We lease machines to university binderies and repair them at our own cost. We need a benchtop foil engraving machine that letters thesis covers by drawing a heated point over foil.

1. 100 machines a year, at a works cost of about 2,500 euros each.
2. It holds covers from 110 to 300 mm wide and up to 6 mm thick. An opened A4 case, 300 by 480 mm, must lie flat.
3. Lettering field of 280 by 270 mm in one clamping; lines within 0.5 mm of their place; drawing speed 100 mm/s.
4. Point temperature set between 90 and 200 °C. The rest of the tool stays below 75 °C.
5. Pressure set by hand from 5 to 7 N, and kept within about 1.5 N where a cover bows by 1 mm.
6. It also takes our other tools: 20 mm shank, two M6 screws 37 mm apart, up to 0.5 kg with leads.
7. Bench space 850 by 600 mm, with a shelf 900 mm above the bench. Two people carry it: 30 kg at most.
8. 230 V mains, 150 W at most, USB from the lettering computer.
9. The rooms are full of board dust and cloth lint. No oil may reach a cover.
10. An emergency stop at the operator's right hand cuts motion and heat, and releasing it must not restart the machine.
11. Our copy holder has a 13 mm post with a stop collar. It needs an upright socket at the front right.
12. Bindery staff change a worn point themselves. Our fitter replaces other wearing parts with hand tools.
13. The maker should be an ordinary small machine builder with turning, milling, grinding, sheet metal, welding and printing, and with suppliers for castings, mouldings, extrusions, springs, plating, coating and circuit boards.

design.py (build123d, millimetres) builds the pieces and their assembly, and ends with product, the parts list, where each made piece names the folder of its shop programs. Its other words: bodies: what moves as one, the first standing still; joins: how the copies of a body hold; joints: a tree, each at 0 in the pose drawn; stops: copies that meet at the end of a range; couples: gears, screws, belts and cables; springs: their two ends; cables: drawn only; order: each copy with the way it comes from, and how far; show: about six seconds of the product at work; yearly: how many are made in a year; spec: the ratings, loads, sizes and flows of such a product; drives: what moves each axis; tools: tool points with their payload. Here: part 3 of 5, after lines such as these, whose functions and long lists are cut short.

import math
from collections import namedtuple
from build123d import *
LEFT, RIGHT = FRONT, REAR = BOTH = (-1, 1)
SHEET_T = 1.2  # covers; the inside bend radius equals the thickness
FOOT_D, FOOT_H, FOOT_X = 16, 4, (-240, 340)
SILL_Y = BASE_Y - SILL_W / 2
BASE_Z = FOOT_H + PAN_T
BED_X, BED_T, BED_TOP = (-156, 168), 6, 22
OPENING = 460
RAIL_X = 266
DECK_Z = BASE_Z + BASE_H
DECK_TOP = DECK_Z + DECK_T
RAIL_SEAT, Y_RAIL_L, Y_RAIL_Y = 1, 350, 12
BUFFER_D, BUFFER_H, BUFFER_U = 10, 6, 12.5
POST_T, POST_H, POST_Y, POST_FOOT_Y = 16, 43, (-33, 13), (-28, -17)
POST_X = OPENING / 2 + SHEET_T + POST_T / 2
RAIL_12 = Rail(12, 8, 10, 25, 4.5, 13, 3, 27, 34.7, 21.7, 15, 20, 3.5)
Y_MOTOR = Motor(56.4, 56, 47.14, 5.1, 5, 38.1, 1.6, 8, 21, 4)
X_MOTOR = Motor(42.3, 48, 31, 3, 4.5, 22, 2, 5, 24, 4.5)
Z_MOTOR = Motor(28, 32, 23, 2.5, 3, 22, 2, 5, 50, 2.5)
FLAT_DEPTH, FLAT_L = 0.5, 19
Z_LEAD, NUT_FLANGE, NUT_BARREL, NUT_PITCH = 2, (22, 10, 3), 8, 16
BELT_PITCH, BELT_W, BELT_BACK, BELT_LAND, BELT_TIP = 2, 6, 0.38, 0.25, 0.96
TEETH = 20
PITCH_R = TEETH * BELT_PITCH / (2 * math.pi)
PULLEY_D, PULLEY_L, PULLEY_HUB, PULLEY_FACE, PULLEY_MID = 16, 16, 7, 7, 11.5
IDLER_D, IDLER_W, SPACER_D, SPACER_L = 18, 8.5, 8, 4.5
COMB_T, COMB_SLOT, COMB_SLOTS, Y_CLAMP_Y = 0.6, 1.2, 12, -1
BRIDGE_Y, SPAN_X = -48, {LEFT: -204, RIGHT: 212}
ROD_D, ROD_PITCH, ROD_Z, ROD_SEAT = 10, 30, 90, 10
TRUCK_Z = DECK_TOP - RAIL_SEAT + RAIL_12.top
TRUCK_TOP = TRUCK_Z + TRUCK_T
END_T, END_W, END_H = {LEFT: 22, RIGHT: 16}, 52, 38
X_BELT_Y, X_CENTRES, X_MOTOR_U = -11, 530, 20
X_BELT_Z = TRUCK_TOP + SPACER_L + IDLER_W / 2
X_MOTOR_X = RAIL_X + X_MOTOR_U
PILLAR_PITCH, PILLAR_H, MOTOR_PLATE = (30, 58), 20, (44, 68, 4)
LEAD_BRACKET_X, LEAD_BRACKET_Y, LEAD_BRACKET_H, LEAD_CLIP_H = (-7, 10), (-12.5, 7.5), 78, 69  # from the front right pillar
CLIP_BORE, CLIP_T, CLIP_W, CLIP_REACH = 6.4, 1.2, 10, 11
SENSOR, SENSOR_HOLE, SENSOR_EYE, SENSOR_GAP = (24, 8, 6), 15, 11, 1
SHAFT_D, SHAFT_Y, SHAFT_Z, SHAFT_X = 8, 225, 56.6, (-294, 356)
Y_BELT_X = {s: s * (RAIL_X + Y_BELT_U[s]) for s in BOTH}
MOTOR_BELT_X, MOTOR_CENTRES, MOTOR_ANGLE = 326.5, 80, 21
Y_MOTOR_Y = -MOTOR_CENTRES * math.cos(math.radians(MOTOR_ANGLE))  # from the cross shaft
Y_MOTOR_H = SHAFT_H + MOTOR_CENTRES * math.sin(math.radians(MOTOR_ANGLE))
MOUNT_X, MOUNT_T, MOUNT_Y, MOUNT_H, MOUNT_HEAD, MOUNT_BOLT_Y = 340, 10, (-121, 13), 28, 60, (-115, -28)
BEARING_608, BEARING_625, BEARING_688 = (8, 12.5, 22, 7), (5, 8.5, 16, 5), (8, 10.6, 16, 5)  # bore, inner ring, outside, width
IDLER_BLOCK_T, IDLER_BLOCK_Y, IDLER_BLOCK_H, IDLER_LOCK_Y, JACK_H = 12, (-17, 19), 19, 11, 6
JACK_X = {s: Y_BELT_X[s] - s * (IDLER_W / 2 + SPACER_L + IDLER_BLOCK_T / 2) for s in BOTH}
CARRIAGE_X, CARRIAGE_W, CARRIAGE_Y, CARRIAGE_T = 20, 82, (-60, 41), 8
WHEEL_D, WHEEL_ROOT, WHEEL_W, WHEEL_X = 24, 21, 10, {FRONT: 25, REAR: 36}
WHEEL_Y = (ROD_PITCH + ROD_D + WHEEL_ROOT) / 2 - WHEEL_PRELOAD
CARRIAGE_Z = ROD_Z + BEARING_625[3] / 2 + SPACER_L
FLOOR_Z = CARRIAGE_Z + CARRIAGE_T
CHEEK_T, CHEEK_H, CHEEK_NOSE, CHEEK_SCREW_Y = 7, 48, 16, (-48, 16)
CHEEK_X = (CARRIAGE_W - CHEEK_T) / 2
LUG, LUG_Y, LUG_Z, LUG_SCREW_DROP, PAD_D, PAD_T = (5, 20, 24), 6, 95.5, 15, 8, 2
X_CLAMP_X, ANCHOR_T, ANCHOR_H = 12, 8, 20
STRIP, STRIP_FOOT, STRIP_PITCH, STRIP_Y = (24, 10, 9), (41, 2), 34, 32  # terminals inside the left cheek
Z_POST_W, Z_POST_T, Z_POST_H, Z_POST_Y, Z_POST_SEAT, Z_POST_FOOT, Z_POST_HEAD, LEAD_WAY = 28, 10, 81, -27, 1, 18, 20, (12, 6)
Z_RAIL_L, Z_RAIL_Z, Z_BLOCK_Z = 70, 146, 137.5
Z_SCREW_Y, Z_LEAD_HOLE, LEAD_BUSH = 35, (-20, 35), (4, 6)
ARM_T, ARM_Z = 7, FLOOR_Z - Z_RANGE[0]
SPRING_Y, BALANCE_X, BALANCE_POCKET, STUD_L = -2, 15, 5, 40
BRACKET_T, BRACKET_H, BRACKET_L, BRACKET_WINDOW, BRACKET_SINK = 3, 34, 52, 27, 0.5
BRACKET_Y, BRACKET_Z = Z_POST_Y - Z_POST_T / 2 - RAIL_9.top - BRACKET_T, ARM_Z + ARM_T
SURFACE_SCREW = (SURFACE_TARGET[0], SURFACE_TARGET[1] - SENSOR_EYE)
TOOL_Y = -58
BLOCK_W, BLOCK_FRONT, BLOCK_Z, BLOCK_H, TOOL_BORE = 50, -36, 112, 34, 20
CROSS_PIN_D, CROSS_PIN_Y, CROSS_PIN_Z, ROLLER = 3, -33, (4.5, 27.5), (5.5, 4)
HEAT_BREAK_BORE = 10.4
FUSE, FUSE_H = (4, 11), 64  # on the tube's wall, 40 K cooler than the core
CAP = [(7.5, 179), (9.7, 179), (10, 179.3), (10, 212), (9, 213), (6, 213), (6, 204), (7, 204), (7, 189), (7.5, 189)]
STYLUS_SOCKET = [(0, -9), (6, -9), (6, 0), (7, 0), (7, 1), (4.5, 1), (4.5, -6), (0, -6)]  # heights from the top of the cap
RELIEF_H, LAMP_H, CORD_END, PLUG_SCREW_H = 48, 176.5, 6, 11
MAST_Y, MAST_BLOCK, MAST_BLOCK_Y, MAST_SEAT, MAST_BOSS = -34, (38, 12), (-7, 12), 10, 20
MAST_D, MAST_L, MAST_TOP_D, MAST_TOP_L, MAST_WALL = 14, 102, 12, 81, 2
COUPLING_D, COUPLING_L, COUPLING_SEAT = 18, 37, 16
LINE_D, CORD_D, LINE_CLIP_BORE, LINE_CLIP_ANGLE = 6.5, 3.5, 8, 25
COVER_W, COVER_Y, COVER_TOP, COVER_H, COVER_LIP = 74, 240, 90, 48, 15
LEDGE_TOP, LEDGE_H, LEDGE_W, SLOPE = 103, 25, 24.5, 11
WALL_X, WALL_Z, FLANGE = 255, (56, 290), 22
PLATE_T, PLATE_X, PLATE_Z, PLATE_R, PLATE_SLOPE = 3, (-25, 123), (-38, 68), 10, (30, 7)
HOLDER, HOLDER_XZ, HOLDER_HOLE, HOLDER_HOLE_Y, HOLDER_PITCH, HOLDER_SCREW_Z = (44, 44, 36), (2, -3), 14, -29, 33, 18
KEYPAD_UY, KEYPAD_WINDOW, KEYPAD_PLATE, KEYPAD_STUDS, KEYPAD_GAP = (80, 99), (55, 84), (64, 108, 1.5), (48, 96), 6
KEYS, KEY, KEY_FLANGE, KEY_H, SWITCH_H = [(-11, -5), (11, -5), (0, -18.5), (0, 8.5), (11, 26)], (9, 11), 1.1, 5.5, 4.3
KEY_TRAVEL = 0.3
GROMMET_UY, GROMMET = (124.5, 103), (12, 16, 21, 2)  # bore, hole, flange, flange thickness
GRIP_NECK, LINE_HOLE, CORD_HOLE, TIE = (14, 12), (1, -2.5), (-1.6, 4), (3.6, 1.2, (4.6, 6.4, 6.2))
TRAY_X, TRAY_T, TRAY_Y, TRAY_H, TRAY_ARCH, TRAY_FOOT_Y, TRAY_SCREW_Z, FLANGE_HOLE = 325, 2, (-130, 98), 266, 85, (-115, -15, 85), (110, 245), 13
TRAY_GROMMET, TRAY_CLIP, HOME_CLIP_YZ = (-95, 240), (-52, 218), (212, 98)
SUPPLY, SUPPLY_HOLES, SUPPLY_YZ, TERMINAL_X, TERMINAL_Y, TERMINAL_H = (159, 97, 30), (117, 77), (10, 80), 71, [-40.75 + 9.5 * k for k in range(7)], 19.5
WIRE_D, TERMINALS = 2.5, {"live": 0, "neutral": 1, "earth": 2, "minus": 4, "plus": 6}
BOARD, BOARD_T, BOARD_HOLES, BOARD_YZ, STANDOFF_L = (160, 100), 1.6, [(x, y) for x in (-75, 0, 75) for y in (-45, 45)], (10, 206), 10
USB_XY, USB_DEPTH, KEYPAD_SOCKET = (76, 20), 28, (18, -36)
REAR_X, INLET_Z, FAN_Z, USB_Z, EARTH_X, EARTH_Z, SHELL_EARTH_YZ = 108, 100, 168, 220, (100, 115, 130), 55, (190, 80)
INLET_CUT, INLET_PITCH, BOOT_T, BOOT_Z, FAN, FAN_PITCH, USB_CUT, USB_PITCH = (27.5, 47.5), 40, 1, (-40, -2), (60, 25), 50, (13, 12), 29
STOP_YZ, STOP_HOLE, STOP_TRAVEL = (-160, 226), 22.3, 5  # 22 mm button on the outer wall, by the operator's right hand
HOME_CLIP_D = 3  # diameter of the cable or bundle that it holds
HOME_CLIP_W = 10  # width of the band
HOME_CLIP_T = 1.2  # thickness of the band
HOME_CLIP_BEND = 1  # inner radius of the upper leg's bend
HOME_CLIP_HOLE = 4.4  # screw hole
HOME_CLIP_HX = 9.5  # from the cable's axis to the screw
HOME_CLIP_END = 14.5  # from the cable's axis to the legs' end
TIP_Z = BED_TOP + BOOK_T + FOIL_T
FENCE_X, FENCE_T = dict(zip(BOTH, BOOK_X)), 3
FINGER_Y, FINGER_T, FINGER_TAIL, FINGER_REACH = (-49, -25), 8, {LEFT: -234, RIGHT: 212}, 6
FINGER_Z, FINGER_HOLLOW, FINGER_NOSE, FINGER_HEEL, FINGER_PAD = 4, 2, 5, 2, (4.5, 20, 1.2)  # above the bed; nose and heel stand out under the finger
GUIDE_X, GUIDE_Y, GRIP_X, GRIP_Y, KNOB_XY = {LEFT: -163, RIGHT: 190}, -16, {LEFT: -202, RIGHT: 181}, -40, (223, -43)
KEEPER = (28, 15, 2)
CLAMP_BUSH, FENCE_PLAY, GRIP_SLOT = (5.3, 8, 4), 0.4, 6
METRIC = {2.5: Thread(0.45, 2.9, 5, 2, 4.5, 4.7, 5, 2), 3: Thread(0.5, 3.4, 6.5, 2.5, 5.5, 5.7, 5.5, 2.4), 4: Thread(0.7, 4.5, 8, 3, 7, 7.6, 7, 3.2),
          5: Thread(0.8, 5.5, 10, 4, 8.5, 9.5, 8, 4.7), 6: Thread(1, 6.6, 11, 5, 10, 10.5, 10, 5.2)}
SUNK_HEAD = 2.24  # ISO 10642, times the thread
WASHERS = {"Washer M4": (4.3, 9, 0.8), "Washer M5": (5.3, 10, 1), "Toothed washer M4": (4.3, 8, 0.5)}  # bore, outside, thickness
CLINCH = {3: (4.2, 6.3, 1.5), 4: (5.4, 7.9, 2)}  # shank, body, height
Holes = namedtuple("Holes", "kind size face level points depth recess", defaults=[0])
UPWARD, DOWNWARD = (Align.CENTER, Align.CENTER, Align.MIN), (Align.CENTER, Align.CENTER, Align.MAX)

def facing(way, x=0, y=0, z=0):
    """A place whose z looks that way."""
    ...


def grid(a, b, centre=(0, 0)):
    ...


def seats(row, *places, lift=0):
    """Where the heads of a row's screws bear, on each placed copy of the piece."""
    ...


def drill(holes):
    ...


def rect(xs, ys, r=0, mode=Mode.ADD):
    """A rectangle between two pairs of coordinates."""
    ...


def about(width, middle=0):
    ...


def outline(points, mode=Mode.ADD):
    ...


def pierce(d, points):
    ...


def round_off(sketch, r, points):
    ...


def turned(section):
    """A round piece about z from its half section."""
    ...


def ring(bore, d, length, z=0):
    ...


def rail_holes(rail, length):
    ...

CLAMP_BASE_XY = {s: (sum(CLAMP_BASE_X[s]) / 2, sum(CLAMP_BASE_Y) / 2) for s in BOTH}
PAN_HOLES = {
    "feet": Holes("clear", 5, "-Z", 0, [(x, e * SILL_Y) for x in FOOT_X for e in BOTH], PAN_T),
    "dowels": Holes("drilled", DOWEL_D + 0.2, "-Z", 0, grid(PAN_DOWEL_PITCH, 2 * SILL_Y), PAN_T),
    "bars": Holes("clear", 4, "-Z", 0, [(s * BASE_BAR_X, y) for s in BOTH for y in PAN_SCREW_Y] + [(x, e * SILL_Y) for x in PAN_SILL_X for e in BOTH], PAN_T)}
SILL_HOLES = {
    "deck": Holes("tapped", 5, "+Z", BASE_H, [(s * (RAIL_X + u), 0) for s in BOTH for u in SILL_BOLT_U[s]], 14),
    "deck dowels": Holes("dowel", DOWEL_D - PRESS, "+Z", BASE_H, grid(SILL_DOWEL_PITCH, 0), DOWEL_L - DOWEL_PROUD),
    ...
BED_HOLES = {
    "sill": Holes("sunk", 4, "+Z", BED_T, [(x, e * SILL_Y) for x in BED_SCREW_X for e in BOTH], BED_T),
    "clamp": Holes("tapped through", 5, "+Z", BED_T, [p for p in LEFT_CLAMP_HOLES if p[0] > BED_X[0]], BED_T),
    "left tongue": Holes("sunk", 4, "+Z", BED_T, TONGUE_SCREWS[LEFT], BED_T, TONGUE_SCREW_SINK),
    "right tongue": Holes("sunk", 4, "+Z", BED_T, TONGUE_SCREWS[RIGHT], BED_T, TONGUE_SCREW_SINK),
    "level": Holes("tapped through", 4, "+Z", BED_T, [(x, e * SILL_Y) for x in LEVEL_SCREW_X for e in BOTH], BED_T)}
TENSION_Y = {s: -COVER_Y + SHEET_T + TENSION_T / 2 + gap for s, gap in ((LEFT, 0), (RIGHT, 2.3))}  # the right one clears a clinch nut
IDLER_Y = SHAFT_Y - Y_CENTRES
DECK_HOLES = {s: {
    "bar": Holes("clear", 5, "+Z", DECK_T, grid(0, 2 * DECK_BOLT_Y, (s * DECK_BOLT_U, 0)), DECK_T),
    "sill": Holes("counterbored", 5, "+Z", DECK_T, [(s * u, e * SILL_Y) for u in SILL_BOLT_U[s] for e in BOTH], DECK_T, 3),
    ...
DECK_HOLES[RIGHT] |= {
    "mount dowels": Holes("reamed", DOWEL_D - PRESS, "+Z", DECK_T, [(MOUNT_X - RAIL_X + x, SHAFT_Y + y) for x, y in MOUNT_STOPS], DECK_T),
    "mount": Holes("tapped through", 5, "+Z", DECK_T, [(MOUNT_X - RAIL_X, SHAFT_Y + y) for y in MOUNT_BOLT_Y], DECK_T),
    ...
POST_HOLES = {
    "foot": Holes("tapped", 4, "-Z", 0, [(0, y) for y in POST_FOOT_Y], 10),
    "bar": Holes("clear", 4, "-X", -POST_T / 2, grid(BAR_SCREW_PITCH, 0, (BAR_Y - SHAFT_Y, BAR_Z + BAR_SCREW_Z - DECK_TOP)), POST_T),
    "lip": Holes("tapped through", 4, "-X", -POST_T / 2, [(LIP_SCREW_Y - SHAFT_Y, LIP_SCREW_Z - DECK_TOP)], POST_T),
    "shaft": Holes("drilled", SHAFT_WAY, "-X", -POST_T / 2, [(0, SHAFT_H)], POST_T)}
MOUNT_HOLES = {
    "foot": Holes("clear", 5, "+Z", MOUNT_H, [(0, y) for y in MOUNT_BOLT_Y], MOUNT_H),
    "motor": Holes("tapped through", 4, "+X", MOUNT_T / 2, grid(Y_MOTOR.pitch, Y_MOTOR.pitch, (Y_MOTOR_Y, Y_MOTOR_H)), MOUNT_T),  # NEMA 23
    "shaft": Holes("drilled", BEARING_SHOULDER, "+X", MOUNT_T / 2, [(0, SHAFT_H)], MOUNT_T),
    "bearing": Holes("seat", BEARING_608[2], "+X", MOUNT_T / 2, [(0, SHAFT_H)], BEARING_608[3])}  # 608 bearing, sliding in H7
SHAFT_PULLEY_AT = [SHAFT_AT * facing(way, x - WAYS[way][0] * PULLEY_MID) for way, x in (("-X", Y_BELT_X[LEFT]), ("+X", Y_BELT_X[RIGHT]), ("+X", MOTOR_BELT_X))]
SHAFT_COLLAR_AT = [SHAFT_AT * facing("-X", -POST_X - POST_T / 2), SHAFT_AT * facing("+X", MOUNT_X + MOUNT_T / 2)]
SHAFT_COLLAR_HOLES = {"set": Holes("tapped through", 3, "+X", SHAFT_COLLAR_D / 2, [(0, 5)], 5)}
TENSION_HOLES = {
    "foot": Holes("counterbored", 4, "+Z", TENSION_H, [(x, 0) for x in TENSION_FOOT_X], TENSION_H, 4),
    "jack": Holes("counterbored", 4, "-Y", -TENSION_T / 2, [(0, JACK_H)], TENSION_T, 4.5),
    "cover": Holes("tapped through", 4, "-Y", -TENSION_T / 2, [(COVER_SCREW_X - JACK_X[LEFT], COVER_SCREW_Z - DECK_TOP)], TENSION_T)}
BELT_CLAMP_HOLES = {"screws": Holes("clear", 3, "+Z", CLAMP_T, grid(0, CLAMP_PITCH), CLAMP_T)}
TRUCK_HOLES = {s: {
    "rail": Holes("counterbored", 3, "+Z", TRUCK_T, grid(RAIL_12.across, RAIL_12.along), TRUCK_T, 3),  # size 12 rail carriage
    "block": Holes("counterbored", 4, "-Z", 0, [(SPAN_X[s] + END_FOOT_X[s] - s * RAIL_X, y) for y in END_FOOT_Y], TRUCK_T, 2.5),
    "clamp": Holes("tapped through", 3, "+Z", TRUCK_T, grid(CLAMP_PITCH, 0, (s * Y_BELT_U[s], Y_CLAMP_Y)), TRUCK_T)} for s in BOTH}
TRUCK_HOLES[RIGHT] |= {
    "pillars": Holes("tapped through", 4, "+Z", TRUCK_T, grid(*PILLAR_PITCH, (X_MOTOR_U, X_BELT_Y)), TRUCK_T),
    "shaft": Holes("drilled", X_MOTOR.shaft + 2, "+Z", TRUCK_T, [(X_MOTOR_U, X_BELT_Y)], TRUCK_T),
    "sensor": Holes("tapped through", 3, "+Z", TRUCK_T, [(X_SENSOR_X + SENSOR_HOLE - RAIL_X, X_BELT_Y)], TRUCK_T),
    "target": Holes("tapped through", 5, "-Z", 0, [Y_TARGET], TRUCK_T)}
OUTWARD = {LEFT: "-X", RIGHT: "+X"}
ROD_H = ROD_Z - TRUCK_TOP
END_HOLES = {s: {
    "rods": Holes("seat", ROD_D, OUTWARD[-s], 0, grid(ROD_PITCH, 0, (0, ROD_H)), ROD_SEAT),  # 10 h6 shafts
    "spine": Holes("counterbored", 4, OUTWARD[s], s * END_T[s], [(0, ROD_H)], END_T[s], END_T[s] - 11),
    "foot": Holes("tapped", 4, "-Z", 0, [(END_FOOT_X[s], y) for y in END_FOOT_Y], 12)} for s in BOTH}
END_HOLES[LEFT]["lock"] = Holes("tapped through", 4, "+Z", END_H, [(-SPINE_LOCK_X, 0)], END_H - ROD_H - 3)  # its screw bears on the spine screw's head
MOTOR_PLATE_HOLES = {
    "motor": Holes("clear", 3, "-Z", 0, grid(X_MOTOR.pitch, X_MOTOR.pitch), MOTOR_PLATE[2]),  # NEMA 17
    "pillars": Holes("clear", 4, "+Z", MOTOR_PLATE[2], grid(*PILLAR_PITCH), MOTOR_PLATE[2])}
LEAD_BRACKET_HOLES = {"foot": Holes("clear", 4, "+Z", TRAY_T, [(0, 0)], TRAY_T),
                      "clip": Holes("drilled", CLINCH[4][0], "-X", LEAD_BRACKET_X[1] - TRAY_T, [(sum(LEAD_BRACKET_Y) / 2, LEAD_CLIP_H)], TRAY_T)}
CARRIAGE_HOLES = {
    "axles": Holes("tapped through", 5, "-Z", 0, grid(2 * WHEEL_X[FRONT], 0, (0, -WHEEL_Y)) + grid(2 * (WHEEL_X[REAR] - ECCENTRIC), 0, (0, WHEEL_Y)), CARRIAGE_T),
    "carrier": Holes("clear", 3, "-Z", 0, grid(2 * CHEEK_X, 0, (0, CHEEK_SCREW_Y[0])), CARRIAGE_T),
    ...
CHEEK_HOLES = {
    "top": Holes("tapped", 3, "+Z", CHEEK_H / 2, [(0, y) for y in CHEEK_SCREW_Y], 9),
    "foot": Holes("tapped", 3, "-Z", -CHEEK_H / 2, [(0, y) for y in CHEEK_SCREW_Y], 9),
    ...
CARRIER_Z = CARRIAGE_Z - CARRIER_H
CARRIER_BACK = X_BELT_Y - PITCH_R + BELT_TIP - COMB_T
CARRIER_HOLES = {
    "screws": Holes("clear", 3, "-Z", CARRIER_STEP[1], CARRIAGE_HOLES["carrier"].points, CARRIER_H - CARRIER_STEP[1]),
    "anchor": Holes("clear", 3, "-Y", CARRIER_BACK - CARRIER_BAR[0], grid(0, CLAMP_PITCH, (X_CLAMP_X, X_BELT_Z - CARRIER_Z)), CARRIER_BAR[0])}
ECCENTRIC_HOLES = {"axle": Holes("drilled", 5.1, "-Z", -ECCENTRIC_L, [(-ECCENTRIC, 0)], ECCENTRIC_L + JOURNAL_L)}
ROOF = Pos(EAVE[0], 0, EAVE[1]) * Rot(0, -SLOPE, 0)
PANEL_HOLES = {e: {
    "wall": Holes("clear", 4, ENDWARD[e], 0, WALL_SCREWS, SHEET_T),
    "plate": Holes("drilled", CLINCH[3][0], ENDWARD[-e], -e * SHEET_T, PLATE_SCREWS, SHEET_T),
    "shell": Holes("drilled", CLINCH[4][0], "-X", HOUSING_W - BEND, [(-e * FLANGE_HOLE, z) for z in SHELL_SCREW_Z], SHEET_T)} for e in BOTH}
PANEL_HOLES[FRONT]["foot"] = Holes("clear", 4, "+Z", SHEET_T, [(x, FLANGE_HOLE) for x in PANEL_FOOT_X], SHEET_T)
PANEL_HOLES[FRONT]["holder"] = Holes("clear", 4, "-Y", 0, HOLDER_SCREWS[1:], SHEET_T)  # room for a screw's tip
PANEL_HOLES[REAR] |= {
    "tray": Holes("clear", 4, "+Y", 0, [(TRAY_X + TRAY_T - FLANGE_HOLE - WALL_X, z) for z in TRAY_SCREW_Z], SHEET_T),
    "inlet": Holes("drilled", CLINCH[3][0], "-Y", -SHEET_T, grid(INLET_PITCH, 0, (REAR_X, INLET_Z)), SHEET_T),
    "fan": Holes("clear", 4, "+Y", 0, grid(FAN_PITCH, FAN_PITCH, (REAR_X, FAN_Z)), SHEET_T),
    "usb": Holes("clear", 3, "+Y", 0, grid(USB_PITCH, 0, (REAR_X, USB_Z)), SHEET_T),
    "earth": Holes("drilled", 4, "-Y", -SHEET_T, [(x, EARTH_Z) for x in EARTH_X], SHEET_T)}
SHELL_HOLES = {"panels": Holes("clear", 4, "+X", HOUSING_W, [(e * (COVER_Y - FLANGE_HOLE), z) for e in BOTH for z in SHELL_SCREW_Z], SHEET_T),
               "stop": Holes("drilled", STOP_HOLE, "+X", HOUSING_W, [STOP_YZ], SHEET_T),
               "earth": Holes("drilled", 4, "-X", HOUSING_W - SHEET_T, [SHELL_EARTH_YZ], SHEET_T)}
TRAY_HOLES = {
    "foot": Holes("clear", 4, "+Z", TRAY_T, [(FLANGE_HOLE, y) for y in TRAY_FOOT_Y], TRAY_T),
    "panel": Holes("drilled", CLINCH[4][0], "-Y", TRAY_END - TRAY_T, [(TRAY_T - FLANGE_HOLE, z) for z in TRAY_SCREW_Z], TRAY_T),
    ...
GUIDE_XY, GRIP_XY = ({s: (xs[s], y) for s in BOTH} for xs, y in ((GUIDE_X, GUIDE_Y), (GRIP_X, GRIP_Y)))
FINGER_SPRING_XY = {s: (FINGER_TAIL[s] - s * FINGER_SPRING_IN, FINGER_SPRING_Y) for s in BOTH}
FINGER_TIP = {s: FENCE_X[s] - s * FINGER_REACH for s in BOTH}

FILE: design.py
def make_keeper():
    with BuildPart() as keeper:
        with BuildSketch():
            RectangleRounded(*KEEPER[:2], 2)
            pierce(METRIC[5].clear, [(0, 0)])
        extrude(amount=KEEPER[2])
    return keeper.part


# ---------------------------------------------------------------- bought parts

def make_screw(head, d, length):
    """Cap (ISO 4762), button (ISO 7380), sunk (ISO 10642) or set (ISO 4026)."""
    size, r = METRIC[d], d / 2
    top = {"cap": [(r, 0), (size.cap / 2, 0), (size.cap / 2, 0.9 * d), (size.cap / 2 - 0.1 * d, d)],
           "button": [(r, 0), (size.button / 2, 0), (size.button / 2, 0.55 * d)],
           "sunk": [(r, r - SUNK_HEAD * r), (SUNK_HEAD * r, 0)], "set": [(r, 0)]}[head]
    with BuildPart() as screw:
        with BuildSketch(Plane.XZ) as section:
            outline([(0, -length), (0.76 * r, -length), (r, 0.24 * r - length), *top, (0, top[-1][1])])
            if head == "button":
                round_off(section, 0.5 * d, top[-1:])
        revolve(axis=Axis.Z)
        with BuildSketch(Plane.XY.offset(top[-1][1])):
            RegularPolygon({"cap": size.key, "set": r}.get(head, 0.8 * size.key) / 2, 6, major_radius=False)
        extrude(amount=-0.4 * d, mode=Mode.SUBTRACT)
    return screw.part


def make_nut(d):
    with BuildPart() as nut:
        with BuildSketch():
            RegularPolygon(METRIC[d].flats / 2, 6, major_radius=False)
        extrude(amount=METRIC[d].nut)
        r, h = METRIC[d].flats / 2, METRIC[d].nut
        add(turned([(d / 2, 0), (r - 0.05, 0), (1.2 * r, 0.13 * r), (1.2 * r, h - 0.13 * r), (r - 0.05, h), (d / 2, h)]), mode=Mode.INTERSECT)
    return nut.part


def make_clinch_nut(d):
    shank, body, h = CLINCH[d]
    return turned([(d / 2, -0.9), (shank / 2, -0.9), (shank / 2, 0), (body / 2, 0), (body / 2, h), (d / 2, h)])


def make_pin(d, length, z=0):
    return turned([(0, z), (0.4 * d, z), (d / 2, z + 0.1 * d), (d / 2, z + length - 0.1 * d), (0.4 * d, z + length), (0, z + length)])


def make_inner_ring(bore, middle, d, width):
    return ring(bore, middle, width)


def make_outer_ring(bore, middle, d, width):
    shield, race = middle / 2 + 0.01, d / 2 - (middle - bore) / 2 + 0.3
    return turned([(shield, 0.3), (race, 0.3), (race, 0), (d / 2, 0), (d / 2, width), (race, width), (race, width - 0.3), (shield, width - 0.3)])


def rail_section(rail, play):
    w, n, h = rail.w / 2 + play, rail.waist / 2 + play, rail.h
    half = [(w, -play), (w, 0.45 * h), (n, 0.58 * h), (n, 0.68 * h), (w, 0.8 * h), (w, h + play)]
    with BuildSketch(Plane.YZ) as section:
        outline(half + [(-y, z) for y, z in half[::-1]])
    return section.sketch


def make_rail(rail, length):
    with BuildPart() as bar:
        extrude(rail_section(rail, 0), length / 2, both=True)
        with Locations(*[(x, 0, rail.h) for x in rail_holes(rail, length)]):
            CounterBoreHole(1.75, 3, rail.sink)
    return bar.part


def make_rail_carriage(rail):
    with BuildPart() as block:
        with Locations((0, 0, rail.gap)):
            Box(rail.steel_l, rail.block_w, rail.top - rail.gap, align=UPWARD)
            Box(rail.block_l, rail.block_w - 0.6, rail.top - rail.gap - 0.5, align=UPWARD)
        extrude(rail_section(rail, 0.03), rail.block_l, both=True, mode=Mode.SUBTRACT)
        with Locations((0, 0, rail.top)), GridLocations(rail.along, rail.across, 2, 2):
            Hole(1.5, rail.deep)
    return block.part


def motor_plug(motor):
    return 0, -motor.side / 2 - 4, 6 - motor.length


def make_motor(motor):
    """Its flange lies on z = 0 and its socket looks to -y."""
    with BuildPart() as case:
        Box(motor.side, motor.side, motor.length, align=DOWNWARD)
        chamfer(case.edges().filter_by(Axis.Z), motor.corner)
        Cylinder(motor.pilot / 2, motor.pilot_h, align=UPWARD)
        with Locations(motor_plug(motor)):
            Box(12, 5, 7, align=(Align.CENTER, Align.MIN, Align.CENTER))
        with Locations((0, 0, motor.pilot_h)):
            Hole(motor.shaft / 2 + 0.03, motor.length - 2)
        with GridLocations(motor.pitch, motor.pitch, 2, 2):
            Hole(motor.hole / 2, motor.deep)
        if motor is Y_MOTOR:  # room for the screw heads behind the flange
            with Locations((0, 0, -motor.deep)), GridLocations(motor.side, motor.side, 2, 2):
                Box(19, 19, motor.length, align=DOWNWARD, mode=Mode.SUBTRACT)
    return case.part


def make_motor_shaft(motor, flat=True):
    with BuildPart() as shaft:
        add(make_pin(motor.shaft, motor.shaft_l + motor.length - 5, 5 - motor.length))
        if flat:
            with Locations((motor.shaft / 2, 0, motor.shaft_l)):
                Box(2 * FLAT_DEPTH, motor.shaft, FLAT_L, align=DOWNWARD, mode=Mode.SUBTRACT)
    return shaft.part


def make_lead_nut():
    with BuildPart() as nut:
        with BuildSketch():
            SlotOverall(*NUT_FLANGE[:2])
            pierce(METRIC[2.5].clear, grid(NUT_PITCH, 0))
        extrude(amount=NUT_FLANGE[2])
        Cylinder(NUT_BARREL / 2, ARM_T, align=DOWNWARD)
        Hole(Z_MOTOR.shaft / 2)
    return nut.part


def toothed_rim(z):
    with BuildSketch(Plane.XY.offset(z - PULLEY_FACE / 2)) as rim:
        Circle(PITCH_R - BELT_LAND)
        with PolarLocations(PITCH_R - BELT_LAND - 0.1, TEETH, 180 / TEETH):
            Circle(0.68, mode=Mode.SUBTRACT)
    return rim.sketch


def make_pulley(bore):
    with BuildPart() as pulley:
        Cylinder(PULLEY_D / 2, PULLEY_L, align=UPWARD)
        with Locations((0, 0, PULLEY_MID)):
            Cylinder(PULLEY_D, PULLEY_FACE, mode=Mode.SUBTRACT)
        extrude(toothed_rim(PULLEY_MID), PULLEY_FACE)
        Hole(bore / 2 + 0.01)
        with Locations(*[facing(way, 0, 0, PULLEY_HUB / 2) for way in ("+X", "+Y")]):
            Cylinder(1.5, PULLEY_D, align=UPWARD, mode=Mode.SUBTRACT)
    return pulley.part


def make_idler():
    with BuildPart() as idler:
        Cylinder(IDLER_D / 2, IDLER_W - 0.3)
        Cylinder(IDLER_D, PULLEY_FACE, mode=Mode.SUBTRACT)
        extrude(toothed_rim(0), PULLEY_FACE)
        Hole(SPACER_D / 2 + 0.03)
    return idler.part


def make_belt(centres):
    """Round two like pulleys: one at the origin, one along x."""
    def on_loop(s, h):
        half, s = divmod(s, centres + math.pi * PITCH_R)
        turn = max(s - centres, 0) / PITCH_R
        x, y = min(s, centres) + (PITCH_R + h) * math.sin(turn), (PITCH_R + h) * math.cos(turn)
        return (centres - x, -y) if half else (x, y)

    tooth = [(-0.62, -BELT_LAND), (-0.25, -BELT_TIP), (0.25, -BELT_TIP), (0.62, -BELT_LAND)]
    teeth = Wire.make_polygon([on_loop((k + 0.5) * BELT_PITCH + u, h) for k in range(2 * centres // BELT_PITCH + TEETH) for u, h in tooth])
    with BuildPart() as belt:
        with BuildSketch(mode=Mode.PRIVATE) as back:
            with Locations((centres / 2, 0)):
                SlotCenterToCenter(centres, 2 * (PITCH_R + BELT_BACK))
        extrude(Face(back.sketch.face().outer_wire(), [teeth]), BELT_W / 2, both=True)
    return belt.part


def make_sensor():
    """Flat inductive switch that senses at its end or on its face. The origin is under its screw hole, and its head lies toward +x."""
    with BuildPart() as sensor:
        with BuildSketch():
            rect((SENSOR_HOLE - SENSOR[0], SENSOR_HOLE), about(SENSOR[1]), 1)
            pierce(3.2, [(0, 0)])
        extrude(amount=SENSOR[2])
    return sensor.part


def make_foot():
    return turned([(0, -FOOT_H), (FOOT_D / 2 - 1, -FOOT_H), (FOOT_D / 2, 0), (2.5, 0), (2.5, 10), (0, 10)])


def make_grommet(t):
    bore, hole, flange, lip = GROMMET
    return turned([(bore / 2, lip), (flange / 2 - 1, lip), (flange / 2, 0), (hole / 2, 0), (hole / 2, -t), (hole / 2 + 1.2, -t), (hole / 2 - 0.3, -t - lip), (bore / 2, -t - lip)])


def make_cord_grommet():
    """Slit, to go round cables whose plugs have passed the roof's hole. A cable tie draws its neck tight on both, and a clip its sleeve on the overhead line."""
    with BuildPart() as grommet:
        add(make_grommet(SHEET_T))
        with BuildSketch(Plane.XY.offset(GROMMET[3])):
            Circle(GRIP_NECK[0] / 2)
            pierce(LINE_D, [LINE_HOLE])
            pierce(CORD_D, [CORD_HOLE])
        extrude(amount=-GROMMET[3] - GRIP_NECK[1])
        with Locations((*LINE_HOLE, GROMMET[3])):
            add(ring(LINE_D, LINE_CLIP_BORE + 0.2, CLIP_W))
        with BuildSketch():
            SlotCenterPoint((Vector(CORD_HOLE) + Vector(LINE_HOLE)) / 2, LINE_HOLE, 0.2)
            rect(about(0.2, CORD_HOLE[0]), (CORD_HOLE[1], GROMMET[2]))
        extrude(amount=GRIP_NECK[1] + CLIP_W, both=True, mode=Mode.SUBTRACT)
    return grommet.part


def make_cable_tie(d):
    width, t, head = TIE
    with BuildPart() as tie:
        add(ring(d, d + 2 * t, width))
        with Locations(((d + t + head[0]) / 2, 0, width / 2)):
            Box(*head)
    return tie.part


PLUG_SCREW_AT, PLUG_SCREW = facing("-Y", 0, -7, PLUG_SCREW_H), [(0, -4), (1, -4), (1, 0), (1.5, 0), (1.5, 0.9), (1.1, 1.3), (0, 1.3)]


def make_strain_relief():
    """The cord's plug, with a ribbed bend guard."""
    ribs = [point for k in range(5) for r, z in [(7.2 - 0.4 * k, 17 + 4.5 * k)] for point in ((r - 1.6, z), (r - 1.6, z + 2), (r, z + 2), (r, z + 4.5))]
    with BuildPart() as plug:
        add(turned([*STYLUS_SOCKET[:3:-1], (7, 4), (7.8, 4), (7.8, 14), (7, 17), *ribs, (5, RELIEF_H), (0, RELIEF_H)]))
        with Locations((0, 0, CORD_END)):
            Cylinder(CORD_D / 2 + 0.05, RELIEF_H, align=UPWARD, mode=Mode.SUBTRACT)
        add(PLUG_SCREW_AT * turned(PLUG_SCREW), mode=Mode.SUBTRACT)
    return plug.part


def make_thumb_screw(d, collar, disc, length):
    with BuildPart() as screw:
        add(turned([(0, -length), (2.5, -length), (2.5, 0), (5, 0), (5, collar), (d / 2, collar), (d / 2, collar + disc), (0, collar + disc)]))
        with Locations((0, 0, collar)), PolarLocations(d / 2, d):
            Cylinder(0.6, disc, align=UPWARD, mode=Mode.SUBTRACT)
    return screw.part


def make_terminal_strip():
    with BuildPart() as strip:
        Box(*STRIP, align=UPWARD)
        with BuildSketch():
            Rectangle(STRIP_FOOT[0], STRIP[1])
            pierce(3.2, grid(STRIP_PITCH, 0))
        extrude(amount=STRIP_FOOT[1])
    return strip.part


def make_supply():
    length, width, height = SUPPLY
    with BuildPart() as supply:
        Box(length, width, 1.5, align=UPWARD)
        with BuildSketch():
            rect((-length / 2, TERMINAL_X - 8.5), about(width))
        extrude(amount=height)
        with BuildSketch():
            rect((TERMINAL_X - 8.5, TERMINAL_X + 6.5), (TERMINAL_Y[0] - 5.5, TERMINAL_Y[-1] + 5.5))
        extrude(amount=TERMINAL_H - 2.5)
        with Locations(*[(TERMINAL_X, y) for y in TERMINAL_Y]):
            Cylinder(3.3, TERMINAL_H, align=UPWARD)
        with Locations((-8.5, 0, height)), GridLocations(10, 40, 12, 2):
            Box(4, 32, 4, mode=Mode.SUBTRACT)
        with GridLocations(*SUPPLY_HOLES, 2, 2):
            Cylinder(1.5, 4, align=UPWARD, mode=Mode.SUBTRACT)
    return supply.part


INLET_TABS, INLET_DEPTH = {"live": (14, -7), "neutral": (14, 7), "earth": (-14, 0)}, 32
INLET_HOLES = {"flange": Holes("sunk", 3, "+Z", 3, grid(0, INLET_PITCH), 3)}


def make_inlet():
    """Its switch lies toward +x."""
    with BuildPart() as inlet:
        Box(INLET_CUT[1] - 0.5, INLET_CUT[0] - 0.5, INLET_DEPTH - 8, align=DOWNWARD)
        fillet(inlet.edges().filter_by(Axis.Z), 2)
        with BuildSketch():
            RectangleRounded(51.5, 31, 2)
            SlotCenterToCenter(INLET_PITCH, 10, rotation=90)
        extrude(amount=3)
        drill(INLET_HOLES)
        with Locations((-13.5, 0, 3)):
            Box(16, 24, 17, align=DOWNWARD, mode=Mode.SUBTRACT)
        with Locations((-11.5, 0, -14), (-15.5, -7, -14), (-15.5, 7, -14)):
            Box(4, 2, 14, align=UPWARD)
        with Locations((14, 0, 3)):
            Box(13, 19, 3, align=UPWARD)
        with Locations((0.5, 0, 3)):
            Box(8, 22, 1, align=UPWARD)
        with Locations(*[(x, y, -INLET_DEPTH) for x, y in INLET_TABS.values()]):
            Box(4.8, 0.8, 8, align=UPWARD)
    return inlet.part


BOOT_BORE = [cut - 0.7 for cut in INLET_CUT[::-1]]


def make_inlet_boot():
    """Pushed over the inlet's body and tied there; it shuts the tabs in."""
    length, width = BOOT_BORE
    with BuildPart() as boot:
        with BuildSketch(Plane.XY.offset(BOOT_Z[0])):
            RectangleRounded(length + 2 * BOOT_T, width + 2 * BOOT_T, 2 + BOOT_T)
            pierce(WIRE_D + 0.1, list(INLET_TABS.values()))
        extrude(amount=BOOT_Z[1] - BOOT_Z[0])
        with BuildSketch(Plane.XY.offset(BOOT_Z[0] + BOOT_T)):
            RectangleRounded(length, width, 2)
        extrude(amount=-BOOT_Z[0], mode=Mode.SUBTRACT)
    return boot.part


def make_boot_tie():
    width, t, head = TIE
    length, breadth = (size + 2 * BOOT_T - 0.4 for size in BOOT_BORE)
    with BuildPart() as tie:
        with BuildSketch():
            RectangleRounded(length + 2 * t, breadth + 2 * t, 2 + BOOT_T + t)
            RectangleRounded(length, breadth, 2 + BOOT_T, mode=Mode.SUBTRACT)
        extrude(amount=width)
        with Locations(((length + t + head[0]) / 2, 0, width / 2)):
            Box(*head)
    return tie.part


def make_fan():
    side, depth = FAN
    with BuildPart() as fan:
        with BuildSketch():
            RectangleRounded(side, side, 4)
            pierce(side - 3, [(0, 0)])
            pierce(4.3, grid(FAN_PITCH, FAN_PITCH))
        extrude(amount=depth)
        Cylinder(side / 4, 3, align=UPWARD)
        with PolarLocations(side / 4, 4, 45):
            Box(side / 2, 3, 3, align=UPWARD)
    return fan.part


def make_fan_rotor():
    side, depth = FAN
    with BuildPart() as rotor:
        with Locations((0, 0, 3)):
            Cylinder(side / 4, depth - 4, align=UPWARD)
        with Locations((0, 0, depth / 2 + 1)), PolarLocations(side / 3, 7):
            Box(14, 1, 18, rotation=(35, 0, 0))
    return rotor.part


def make_usb_socket():
    with BuildPart() as socket:
        with BuildSketch():
            SlotCenterToCenter(USB_PITCH, 9, rotation=90)
            pierce(3, grid(0, USB_PITCH))
        extrude(amount=7)
        Box(16, 18, USB_DEPTH, align=UPWARD)
        Box(8, 8.5, 9, align=UPWARD, mode=Mode.SUBTRACT)
    return socket.part


STOP_D, STOP_NECK, STOP_NUT, STOP_TABS, STOP_DEPTH = 22, 13, (29, 6), grid(28, 0), 47


def make_stop_body():
    return turned([(0, -STOP_NECK), (STOP_D / 2, -STOP_NECK), (STOP_D / 2, 0), (14.75, 0), (14.75, 10), (13.75, 11), (9.05, 11), (9.05, -STOP_TRAVEL), (0, -STOP_TRAVEL)])


def make_stop_head():
    with BuildPart() as head:
        add(turned([(0, 0), (9, 0), (9, 20), (15, 20), (15, 39), (0, 39)]))
        fillet(head.edges().sort_by(Axis.Z)[-1], 9)
    return head.part


def make_stop_contacts():
    with BuildPart() as block:
        with Locations((0, 0, -STOP_NECK)):
            Box(29.5, 29.5, 6, align=DOWNWARD)
            Box(38, 10, STOP_DEPTH - STOP_NECK, align=DOWNWARD)
    return block.part


TAG_L, TAG_H, TAG_T = 17, 2.7, 0.8


def make_ring_terminal():
    with BuildPart() as tag:
        with BuildSketch():
            Circle(4)
            rect((0, TAG_L - 8), about(4))
            pierce(4.3, [(0, 0)])
        extrude(amount=TAG_T)
        with Locations(facing("-X", TAG_L, 0, TAG_H)):
            Cylinder(2.6, 10, align=UPWARD)
    return tag.part


CLIP_R = CLIP_BORE / 2 + CLIP_T


def make_cable_clip(bore=CLIP_BORE):
    """P-clip, closed. The origin is under its screw hole, and the cables run along x."""
    with BuildPart() as clip:
        with BuildSketch(Plane.YZ):
            rect((-CLIP_W / 2, CLIP_REACH), (0, 2 * CLIP_T))
            with Locations((CLIP_REACH, bore / 2 + CLIP_T)):
                Circle(bore / 2 + CLIP_T)
                Circle(bore / 2, mode=Mode.SUBTRACT)
        extrude(amount=CLIP_W / 2, both=True)
        Hole(METRIC[4].clear / 2)
    return clip.part


def make_home_clip_band():
    r, b = HOME_CLIP_D / 2 + HOME_CLIP_T / 2, HOME_CLIP_BEND + HOME_CLIP_T / 2  # to the middle of the band: the loop, the upper leg's bend
    zl, zu = r + HOME_CLIP_T / 2, 1.5 * HOME_CLIP_T + 0.2
    fall = math.asin((zl - zu - b) / (r + b))
    xb = (r + b) * math.cos(fall)
    deg = math.degrees(fall)
    with BuildPart() as band:
        with BuildLine(Plane.XZ) as path:
            Line((HOME_CLIP_END, HOME_CLIP_T / 2), (0, HOME_CLIP_T / 2))
            CenterArc((0, zl), r, -90, -270 - deg)
            CenterArc((xb, zu + b), b, 180 - deg, 90 + deg)
            Line((xb, zu), (HOME_CLIP_END, zu))
        with BuildSketch(Plane(origin=(HOME_CLIP_END, 0, HOME_CLIP_T / 2), x_dir=(0, 1, 0), z_dir=(-1, 0, 0))):
            Rectangle(HOME_CLIP_W, HOME_CLIP_T)
        sweep(path=path.line)
        with Locations((HOME_CLIP_HX, 0)):
            Cylinder(HOME_CLIP_HOLE / 2, 10, mode=Mode.SUBTRACT)
        fillet(band.edges().filter_by(Axis.Z).group_by(Axis.X)[-1], 0.4 * HOME_CLIP_W)  # the legs' rounded ends
    return band.part


PLUNGER_D, PLUNGER_Z = 3.5, 1.5


def make_key_switch():
    with BuildPart() as switch:
        Box(6, 6, 3.5, align=UPWARD)
        with Locations((0, 0, PLUNGER_Z - KEY_TRAVEL)):
            Cylinder(PLUNGER_D / 2 + 0.05, SWITCH_H, align=UPWARD, mode=Mode.SUBTRACT)
    return switch.part


def make_sheet(xs, ys, t):
    with BuildPart() as sheet:
        with BuildSketch():
            rect(xs, ys)
        extrude(amount=t)
    return sheet.part


def make_strip(length, width, t):
    return make_sheet(about(length), about(width), t)


# ---------------------------------------------------------------- places

FLIP = Rot(180, 0, 0)
PAN_AT, BED_AT = Pos(0, 0, FOOT_H), Pos(0, 0, BED_TOP - BED_T)
SILL_AT = [Pos(0, e * SILL_Y, BASE_Z) for e in BOTH]
DECK_AT = {s: Pos(s * RAIL_X, 0, DECK_Z) for s in BOTH}
POST_AT = {(s, e): Pos(s * POST_X, e * SHAFT_Y, DECK_TOP) * Rot(0, 0, 90 - 90 * e) for s in BOTH for e in BOTH}
Y_RAIL_AT = [Pos(s * RAIL_X, Y_RAIL_Y, DECK_TOP - RAIL_SEAT) * Rot(0, 0, 90) for s in BOTH]

MOUNT_AT = Pos(MOUNT_X, SHAFT_Y, DECK_TOP)
SHAFT_BEARING_AT = [at * Pos(0, 0, -BEARING_608[3]) for at in SHAFT_COLLAR_AT]
Y_MOTOR_AT = MOUNT_AT * facing("-X", MOUNT_T / 2, Y_MOTOR_Y, Y_MOTOR_H)
Y_PULLEY_AT = [SHAFT_PULLEY_AT[0] * Rot(0, 0, -90), *SHAFT_PULLEY_AT[1:], Y_MOTOR_AT * Pos(0, 0, MOUNT_X + MOUNT_T / 2 - MOTOR_BELT_X - PULLEY_MID)]
IDLER_BLOCK_AT = [Pos(JACK_X[s], IDLER_Y, DECK_TOP) for s in BOTH]
TENSION_AT = [Pos(JACK_X[s], TENSION_Y[s], DECK_TOP) for s in BOTH]
IDLER_AT = [*[facing(OUTWARD[s], Y_BELT_X[s], IDLER_Y, SHAFT_Z) for s in BOTH], Pos(X_MOTOR_X - X_CENTRES, BRIDGE_Y + X_BELT_Y, X_BELT_Z)]

TRUCK_AT = {s: Pos(s * RAIL_X, BRIDGE_Y, TRUCK_Z) for s in BOTH}
END_AT = {s: Pos(SPAN_X[s], BRIDGE_Y, TRUCK_TOP) for s in BOTH}
MOTOR_PLATE_AT = Pos(X_MOTOR_X, BRIDGE_Y + X_BELT_Y, TRUCK_TOP + PILLAR_H)
X_MOTOR_AT = MOTOR_PLATE_AT * facing("-Z", z=MOTOR_PLATE[2])
X_CASE_AT = X_MOTOR_AT * Rot(0, 0, 180)
X_PULLEY_AT = facing("-Z", X_MOTOR_X, BRIDGE_Y + X_BELT_Y, X_BELT_Z + PULLEY_MID)
PILLAR_TOP_AT = seats(MOTOR_PLATE_HOLES["pillars"], MOTOR_PLATE_AT)
LEAD_BRACKET_AT = PILLAR_TOP_AT.pop(2)

HEAD = Pos(CARRIAGE_X, BRIDGE_Y, 0)
CARRIAGE_AT, CARRIER_AT, TOP_AT, ARM_AT = (HEAD * Pos(0, 0, z) for z in (CARRIAGE_Z, CARRIER_Z, FLOOR_Z + CHEEK_H, ARM_Z))
CHEEK_AT = [HEAD * Pos(s * CHEEK_X, 0, FLOOR_Z + CHEEK_H / 2) * Rot(0, 90 - 90 * s, 0) for s in BOTH]
LUG_AT = [HEAD * Pos(s * CARRIAGE_W / 2, LUG_Y, LUG_Z) * Rot(0, 0, 90 - 90 * s) for s in BOTH]
WHEEL_AT = [HEAD * Pos(s * WHEEL_X[e], e * WHEEL_Y, ROD_Z) for e in BOTH for s in BOTH]
ECCENTRIC_AT = [at * Pos(0, 0, -BEARING_688[3] / 2) * Rot(0, 0, 90 - 90 * s) for s, at in zip(BOTH, WHEEL_AT[2:])]
STRIP_AT = HEAD * facing("+X", CHEEK_T / 2 - CHEEK_X, STRIP_Y, FLOOR_Z + CHEEK_H / 2)
COMB_AT = [at * Rot(0, 0, 90) for at in (*[Pos(Y_BELT_X[s], BRIDGE_Y + Y_CLAMP_Y, TRUCK_TOP) for s in BOTH], HEAD * facing("+Y", X_CLAMP_X, CARRIER_BACK, X_BELT_Z))]
BELT_CLAMP_AT, ANCHOR_AT = [at * Pos(0, 0, COMB_T) for at in COMB_AT[:2]], HEAD * Pos(0, CARRIER_BACK + COMB_T, X_BELT_Z)
Z_POST_AT = HEAD * Pos(0, Z_POST_Y, FLOOR_Z)
Z_RAIL_AT = HEAD * facing("-Y", 0, Z_POST_Y - Z_POST_T / 2, Z_RAIL_Z)
Z_MOTOR_AT = CARRIAGE_AT * Pos(0, Z_SCREW_Y) * Rot(0, 0, -90)
BRACKET_AT = HEAD * Pos(0, BRACKET_Y, BRACKET_Z)
SPRING_AT = HEAD * Pos(0, SPRING_Y, BRACKET_Z + BRACKET_T)
BALANCE_AT = HEAD * Pos(BALANCE_X, SPRING_Y, BRACKET_Z - BALANCE_POCKET)
BLOCK_AT, COLLAR_AT, STYLUS_AT = (HEAD * Pos(0, TOOL_Y, z) for z in (BLOCK_Z, BLOCK_Z + BLOCK_H, TIP_Z))
CROSS_PIN_AT = [BLOCK_AT * facing("+X", 0, CROSS_PIN_Y, z) for z in CROSS_PIN_Z]
RELIEF_AT = STYLUS_AT * Pos(0, 0, max(z for r, z in CAP))
FUSE_AT = STYLUS_AT * Pos(0, (HEAT_BREAK_BORE - FUSE[0]) / 2, FUSE_H)
MAST_BLOCK_AT = HEAD * Pos(0, MAST_Y, FLOOR_Z + Z_POST_H)
MAST_AT = MAST_BLOCK_AT * Pos(0, 0, MAST_BLOCK[1] - MAST_SEAT)
COUPLING_AT = MAST_AT * Pos(0, 0, MAST_L - COUPLING_SEAT)
MAST_TOP_AT = COUPLING_AT * Pos(0, 0, COUPLING_L - COUPLING_SEAT)
SENSOR_AT = {"Y home": seats(DECK_HOLES[RIGHT]["sensor"], DECK_AT[RIGHT])[0] * Rot(0, 0, -90),
             "Z home": seats(CHEEK_HOLES["sensor"], CHEEK_AT[0])[0] * Rot(0, 0, -90),
             "surface": HEAD * Pos(*SURFACE_SCREW, BRACKET_Z + BRACKET_T + SENSOR[2]) * Rot(0, 0, 90) * FLIP,
             "X home": seats(TRUCK_HOLES[RIGHT]["sensor"], TRUCK_AT[RIGHT])[0] * Rot(0, 0, 180)}

COVER_AT, LEDGE_AT = Pos(-OPENING / 2, 0, COVER_TOP), Pos(OPENING / 2, 0, LEDGE_TOP)
HOUSING = Pos(WALL_X, 0, DECK_TOP)
PANEL_AT = {e: HOUSING * Pos(0, e * COVER_Y) for e in BOTH}
HOLDER_AT = PANEL_AT[FRONT] * Pos(HOLDER_XZ[0], -PLATE_T, HOLDER_XZ[1])
KEYPAD_AT = HOUSING * ROOF * Pos(*KEYPAD_UY, -SHEET_T - KEYPAD_PLATE[2])
KEYPAD_STUD_AT = [KEYPAD_AT * Pos(x, y) * FLIP for x, y in grid(*KEYPAD_STUDS)]
SWITCH_AT = [KEYPAD_AT * Pos(x, y, -KEYPAD_GAP) for x, y in KEYS]
GROMMET_AT = HOUSING * ROOF * Pos(*GROMMET_UY)
TRAY_AT = Pos(TRAY_X, 0, DECK_TOP)
TRAY_GROMMET_AT = seats(TRAY_HOLES["grommet"], TRAY_AT)[0]
SUPPLY_AT = TRAY_AT * facing("+X", TRAY_T, *SUPPLY_YZ) * Rot(0, 0, -90)
BOARD_AT = TRAY_AT * facing("+X", STANDOFF_L, *BOARD_YZ) * Rot(0, 0, -90)
CLIP_AT = [TRAY_AT * facing("-X", 0, *TRAY_CLIP), LEAD_BRACKET_AT * facing("+X", LEAD_BRACKET_X[1], *LEAD_BRACKET_HOLES["clip"].points[0])]
HOME_CLIP_AT = TRAY_AT * facing("+X", TRAY_T, *HOME_CLIP_YZ) * Rot(0, 0, -90)
LINE_CLIP_AT = GROMMET_AT * Pos(*LINE_HOLE) * Rot(0, 0, LINE_CLIP_ANGLE) * facing("+Y", -CLIP_REACH, -LINE_CLIP_BORE / 2 - CLIP_T, GROMMET[3] + CLIP_W / 2)
INLET_AT, STOP_AT = PANEL_AT[REAR] * facing("+Y", REAR_X, 0, INLET_Z), seats(SHELL_HOLES["stop"], HOUSING)[0]
FAN_AT, USB_AT = (PANEL_AT[REAR] * facing("-Y", REAR_X, -SHEET_T, z) for z in (FAN_Z, USB_Z))
EARTH_AT = [*seats(PANEL_HOLES[REAR]["earth"], PANEL_AT[REAR]), *seats(SHELL_HOLES["earth"], HOUSING)]
TOOTHED_M4, WASHER_M4 = WASHERS["Toothed washer M4"][2], WASHERS["Washer M4"][2]
TAG_AT = [at * Pos(0, 0, TOOTHED_M4) * Rot(0, 0, angle) for at, angle in zip(EARTH_AT, (180, 180, 180, 0))]  # to the supply, from the inlet, to the shell, on the shell

CLAMP_AT = {s: Pos(*CLAMP_BASE_XY[s], BED_TOP) for s in BOTH}
FINGER_AT = {s: CLAMP_AT[s] * Pos(0, 0, FINGER_Z) for s in BOTH}
FINGER_SPRING_AT = [Pos(*FINGER_SPRING_XY[s], BED_TOP + FENCE_T) for s in BOTH]
FINGER_PAD_X = {s: FINGER_TIP[s] + s * FINGER_NOSE / 2 for s in BOTH}
FINGER_TOP = BED_TOP + FINGER_Z + FINGER_T
KEEPER_AT = [Pos(*GUIDE_XY[s], BED_TOP + CLAMP_BUSH[2]) for s in BOTH]
THUMB_SCREW_AT, KNOB_AT = [Pos(*GRIP_XY[s], FINGER_TOP) for s in BOTH], Pos(*KNOB_XY, BED_TOP + FENCE_T)


def lifted(places, z):
    return [at * Pos(0, 0, z) for at in places]


def both_seats(holes, name, places, lift=0):
    return [at for s in BOTH for at in seats(holes[s][name], places[s], lift=lift)]


def on_flat(places, shaft, z):
    """Where a 4 mm long set screw stands when its tip bears on a shaft's flat."""
    return [at * facing("+X", shaft / 2 - FLAT_DEPTH + 4, 0, z) for at in places]


def on_round(places, shaft):
    """Where a pulley's second set screw stands, a quarter turn from the flat."""
    return [at * facing("+Y", 0, shaft / 2 + 4, PULLEY_HUB / 2) for at in places]


def bottoms(row, *places):
    """Where dowels stand that are pressed to the end of these holes."""
    return seats(row, *places, lift=-row.depth)


# Standard parts by the joint that they make: piece and places. Toothed washers under screw heads bite through the paint and bond the panels.
# Each earth wire has a stud and a nut of its own; the sheet is masked bare round the stud, and a toothed washer lies on each side of the tag.
FIXINGS = {
    **{f"sill {n} dowels": ("Dowel 4x12", bottoms(SILL_HOLES["deck dowels"], at) + bottoms(SILL_HOLES["pan dowels"], at)) for n, at in enumerate(SILL_AT, 1)},
    "pan": ("Button screw M4x10", seats(PAN_HOLES["bars"], PAN_AT)),
    "left tongue": ("Sunk screw M4x12", seats(BED_HOLES["left tongue"], BED_AT)),
    "right tongue": ("Sunk screw M4x12", seats(BED_HOLES["right tongue"], BED_AT)),
    "bed": ("Sunk screw M4x12", seats(BED_HOLES["sill"], BED_AT)),
    "level": ("Set screw M4x5", seats(BED_HOLES["level"], BED_AT, lift=5 - BED_T)),
    "left posts": ("Sunk screw M4x16", seats(DECK_HOLES[LEFT]["posts"], DECK_AT[LEFT])),
    "right posts": ("Sunk screw M4x16", seats(DECK_HOLES[RIGHT]["posts"], DECK_AT[RIGHT])),
    "decks": ("Bright cap screw M5x20", both_seats(DECK_HOLES, "bar", DECK_AT)),
    "sills": ("Button screw M5x16", both_seats(DECK_HOLES, "sill", DECK_AT)),
    "cross bars": ("Cap screw M4x25", [at * facing(OUTWARD[s * e], s * e * POST_T / 2, *p) for (s, e), at in POST_AT.items() for p in POST_HOLES["bar"].points]),
    "Y rails": ("Cap screw M3x10", both_seats(DECK_HOLES, "rail", DECK_AT, RAIL_12.h - RAIL_12.sink)),
    "buffers": ("Button screw M4x12", both_seats(DECK_HOLES, "buffers", DECK_AT, BUFFER_H)),
    "Y home": ("Button screw M3x12", lifted([SENSOR_AT["Y home"]], SENSOR[2])),
    "Y target": ("Cap screw M5x6", seats(TRUCK_HOLES[RIGHT]["target"], TRUCK_AT[RIGHT])),
    "mount dowels": ("Dowel 4x12", bottoms(DECK_HOLES[RIGHT]["mount dowels"], DECK_AT[RIGHT])),
    "mount": ("Cap screw M5x35", seats(MOUNT_HOLES["foot"], MOUNT_AT)),
    "shaft": ("Set screw M3x4", on_flat(SHAFT_PULLEY_AT, SHAFT_D, PULLEY_HUB / 2) + on_flat(SHAFT_COLLAR_AT, SHAFT_D, SHAFT_COLLAR_HOLES["set"].points[0][1])
              + on_round([SHAFT_PULLEY_AT[0] * Rot(0, 0, 180), *SHAFT_PULLEY_AT[1:]], SHAFT_D)),
    "Y pulley": ("Set screw M3x4", on_flat(Y_PULLEY_AT[-1:], Y_MOTOR.shaft, PULLEY_HUB / 2) + on_round(Y_PULLEY_AT[-1:], Y_MOTOR.shaft)),
    "Y motor": ("Cap screw M4x12", seats(MOUNT_HOLES["motor"], MOUNT_AT, lift=Y_MOTOR.deep)),
    "Y idlers": ("Button screw M5x25", lifted(IDLER_AT[:2], IDLER_W / 2)),
    "idler blocks": ("Cap screw M4x25", [at * Pos(0, IDLER_LOCK_Y, IDLER_BLOCK_H) for at in IDLER_BLOCK_AT]),
    "tension blocks": ("Cap screw M4x20", seats(TENSION_HOLES["foot"], *TENSION_AT)),
    "jacks": ("Cap screw M4x20", seats(TENSION_HOLES["jack"], *TENSION_AT)),
    "trucks": ("Cap screw M3x6", both_seats(TRUCK_HOLES, "rail", TRUCK_AT)),
    "end blocks": ("Button screw M4x12", both_seats(TRUCK_HOLES, "block", TRUCK_AT)),
    "spine": ("Cap screw M4x20", both_seats(END_HOLES, "spine", END_AT)),
    "spine lock": ("Cap screw M4x8", seats(END_HOLES[LEFT]["lock"], END_AT[LEFT], lift=ROD_H + METRIC[4].cap / 2 + 8 - END_H)),
    "X home": ("Button screw M3x12", lifted([SENSOR_AT["X home"]], SENSOR[2])),
    "Y clamps": ("Cap screw M3x10", seats(BELT_CLAMP_HOLES["screws"], *BELT_CLAMP_AT)),
    "X anchor": ("Cap screw M3x16", seats(CARRIER_HOLES["anchor"], CARRIER_AT)),
    "X idler": ("Button screw M5x25", lifted(IDLER_AT[2:], IDLER_W / 2 + 1)),
    "X idler washer": ("Washer M5", lifted(IDLER_AT[2:], IDLER_W / 2)),
    "X idler nut": ("Nut M5", [IDLER_AT[2] * Pos(0, 0, TRUCK_Z - X_BELT_Z) * FLIP]),
    "X motor": ("Cap screw M3x8", seats(MOTOR_PLATE_HOLES["motor"], MOTOR_PLATE_AT)),
    "X pulley": ("Set screw M3x4", on_flat([X_PULLEY_AT], X_MOTOR.shaft, PULLEY_HUB / 2) + on_round([X_PULLEY_AT], X_MOTOR.shaft)),
    "pillars": ("Cap screw M4x30", PILLAR_TOP_AT),
    "lead bracket": ("Cap screw M4x35", seats(LEAD_BRACKET_HOLES["foot"], LEAD_BRACKET_AT)),
    "bridge clip nut": ("Clinch nut M4", seats(LEAD_BRACKET_HOLES["clip"], LEAD_BRACKET_AT)),
    "bridge clip": ("Button screw M4x8", lifted(CLIP_AT[1:], 2 * CLIP_T)),
    "front axles": ("Cap screw M5x16", [at * FLIP for at in lifted(WHEEL_AT[:2], -BEARING_625[3] / 2)]),
    "rear axles": ("Cap screw M5x25", seats(ECCENTRIC_HOLES["axle"], *ECCENTRIC_AT)),
    "Z post": ("Button screw M4x12", seats(CARRIAGE_HOLES["post"], CARRIAGE_AT)),
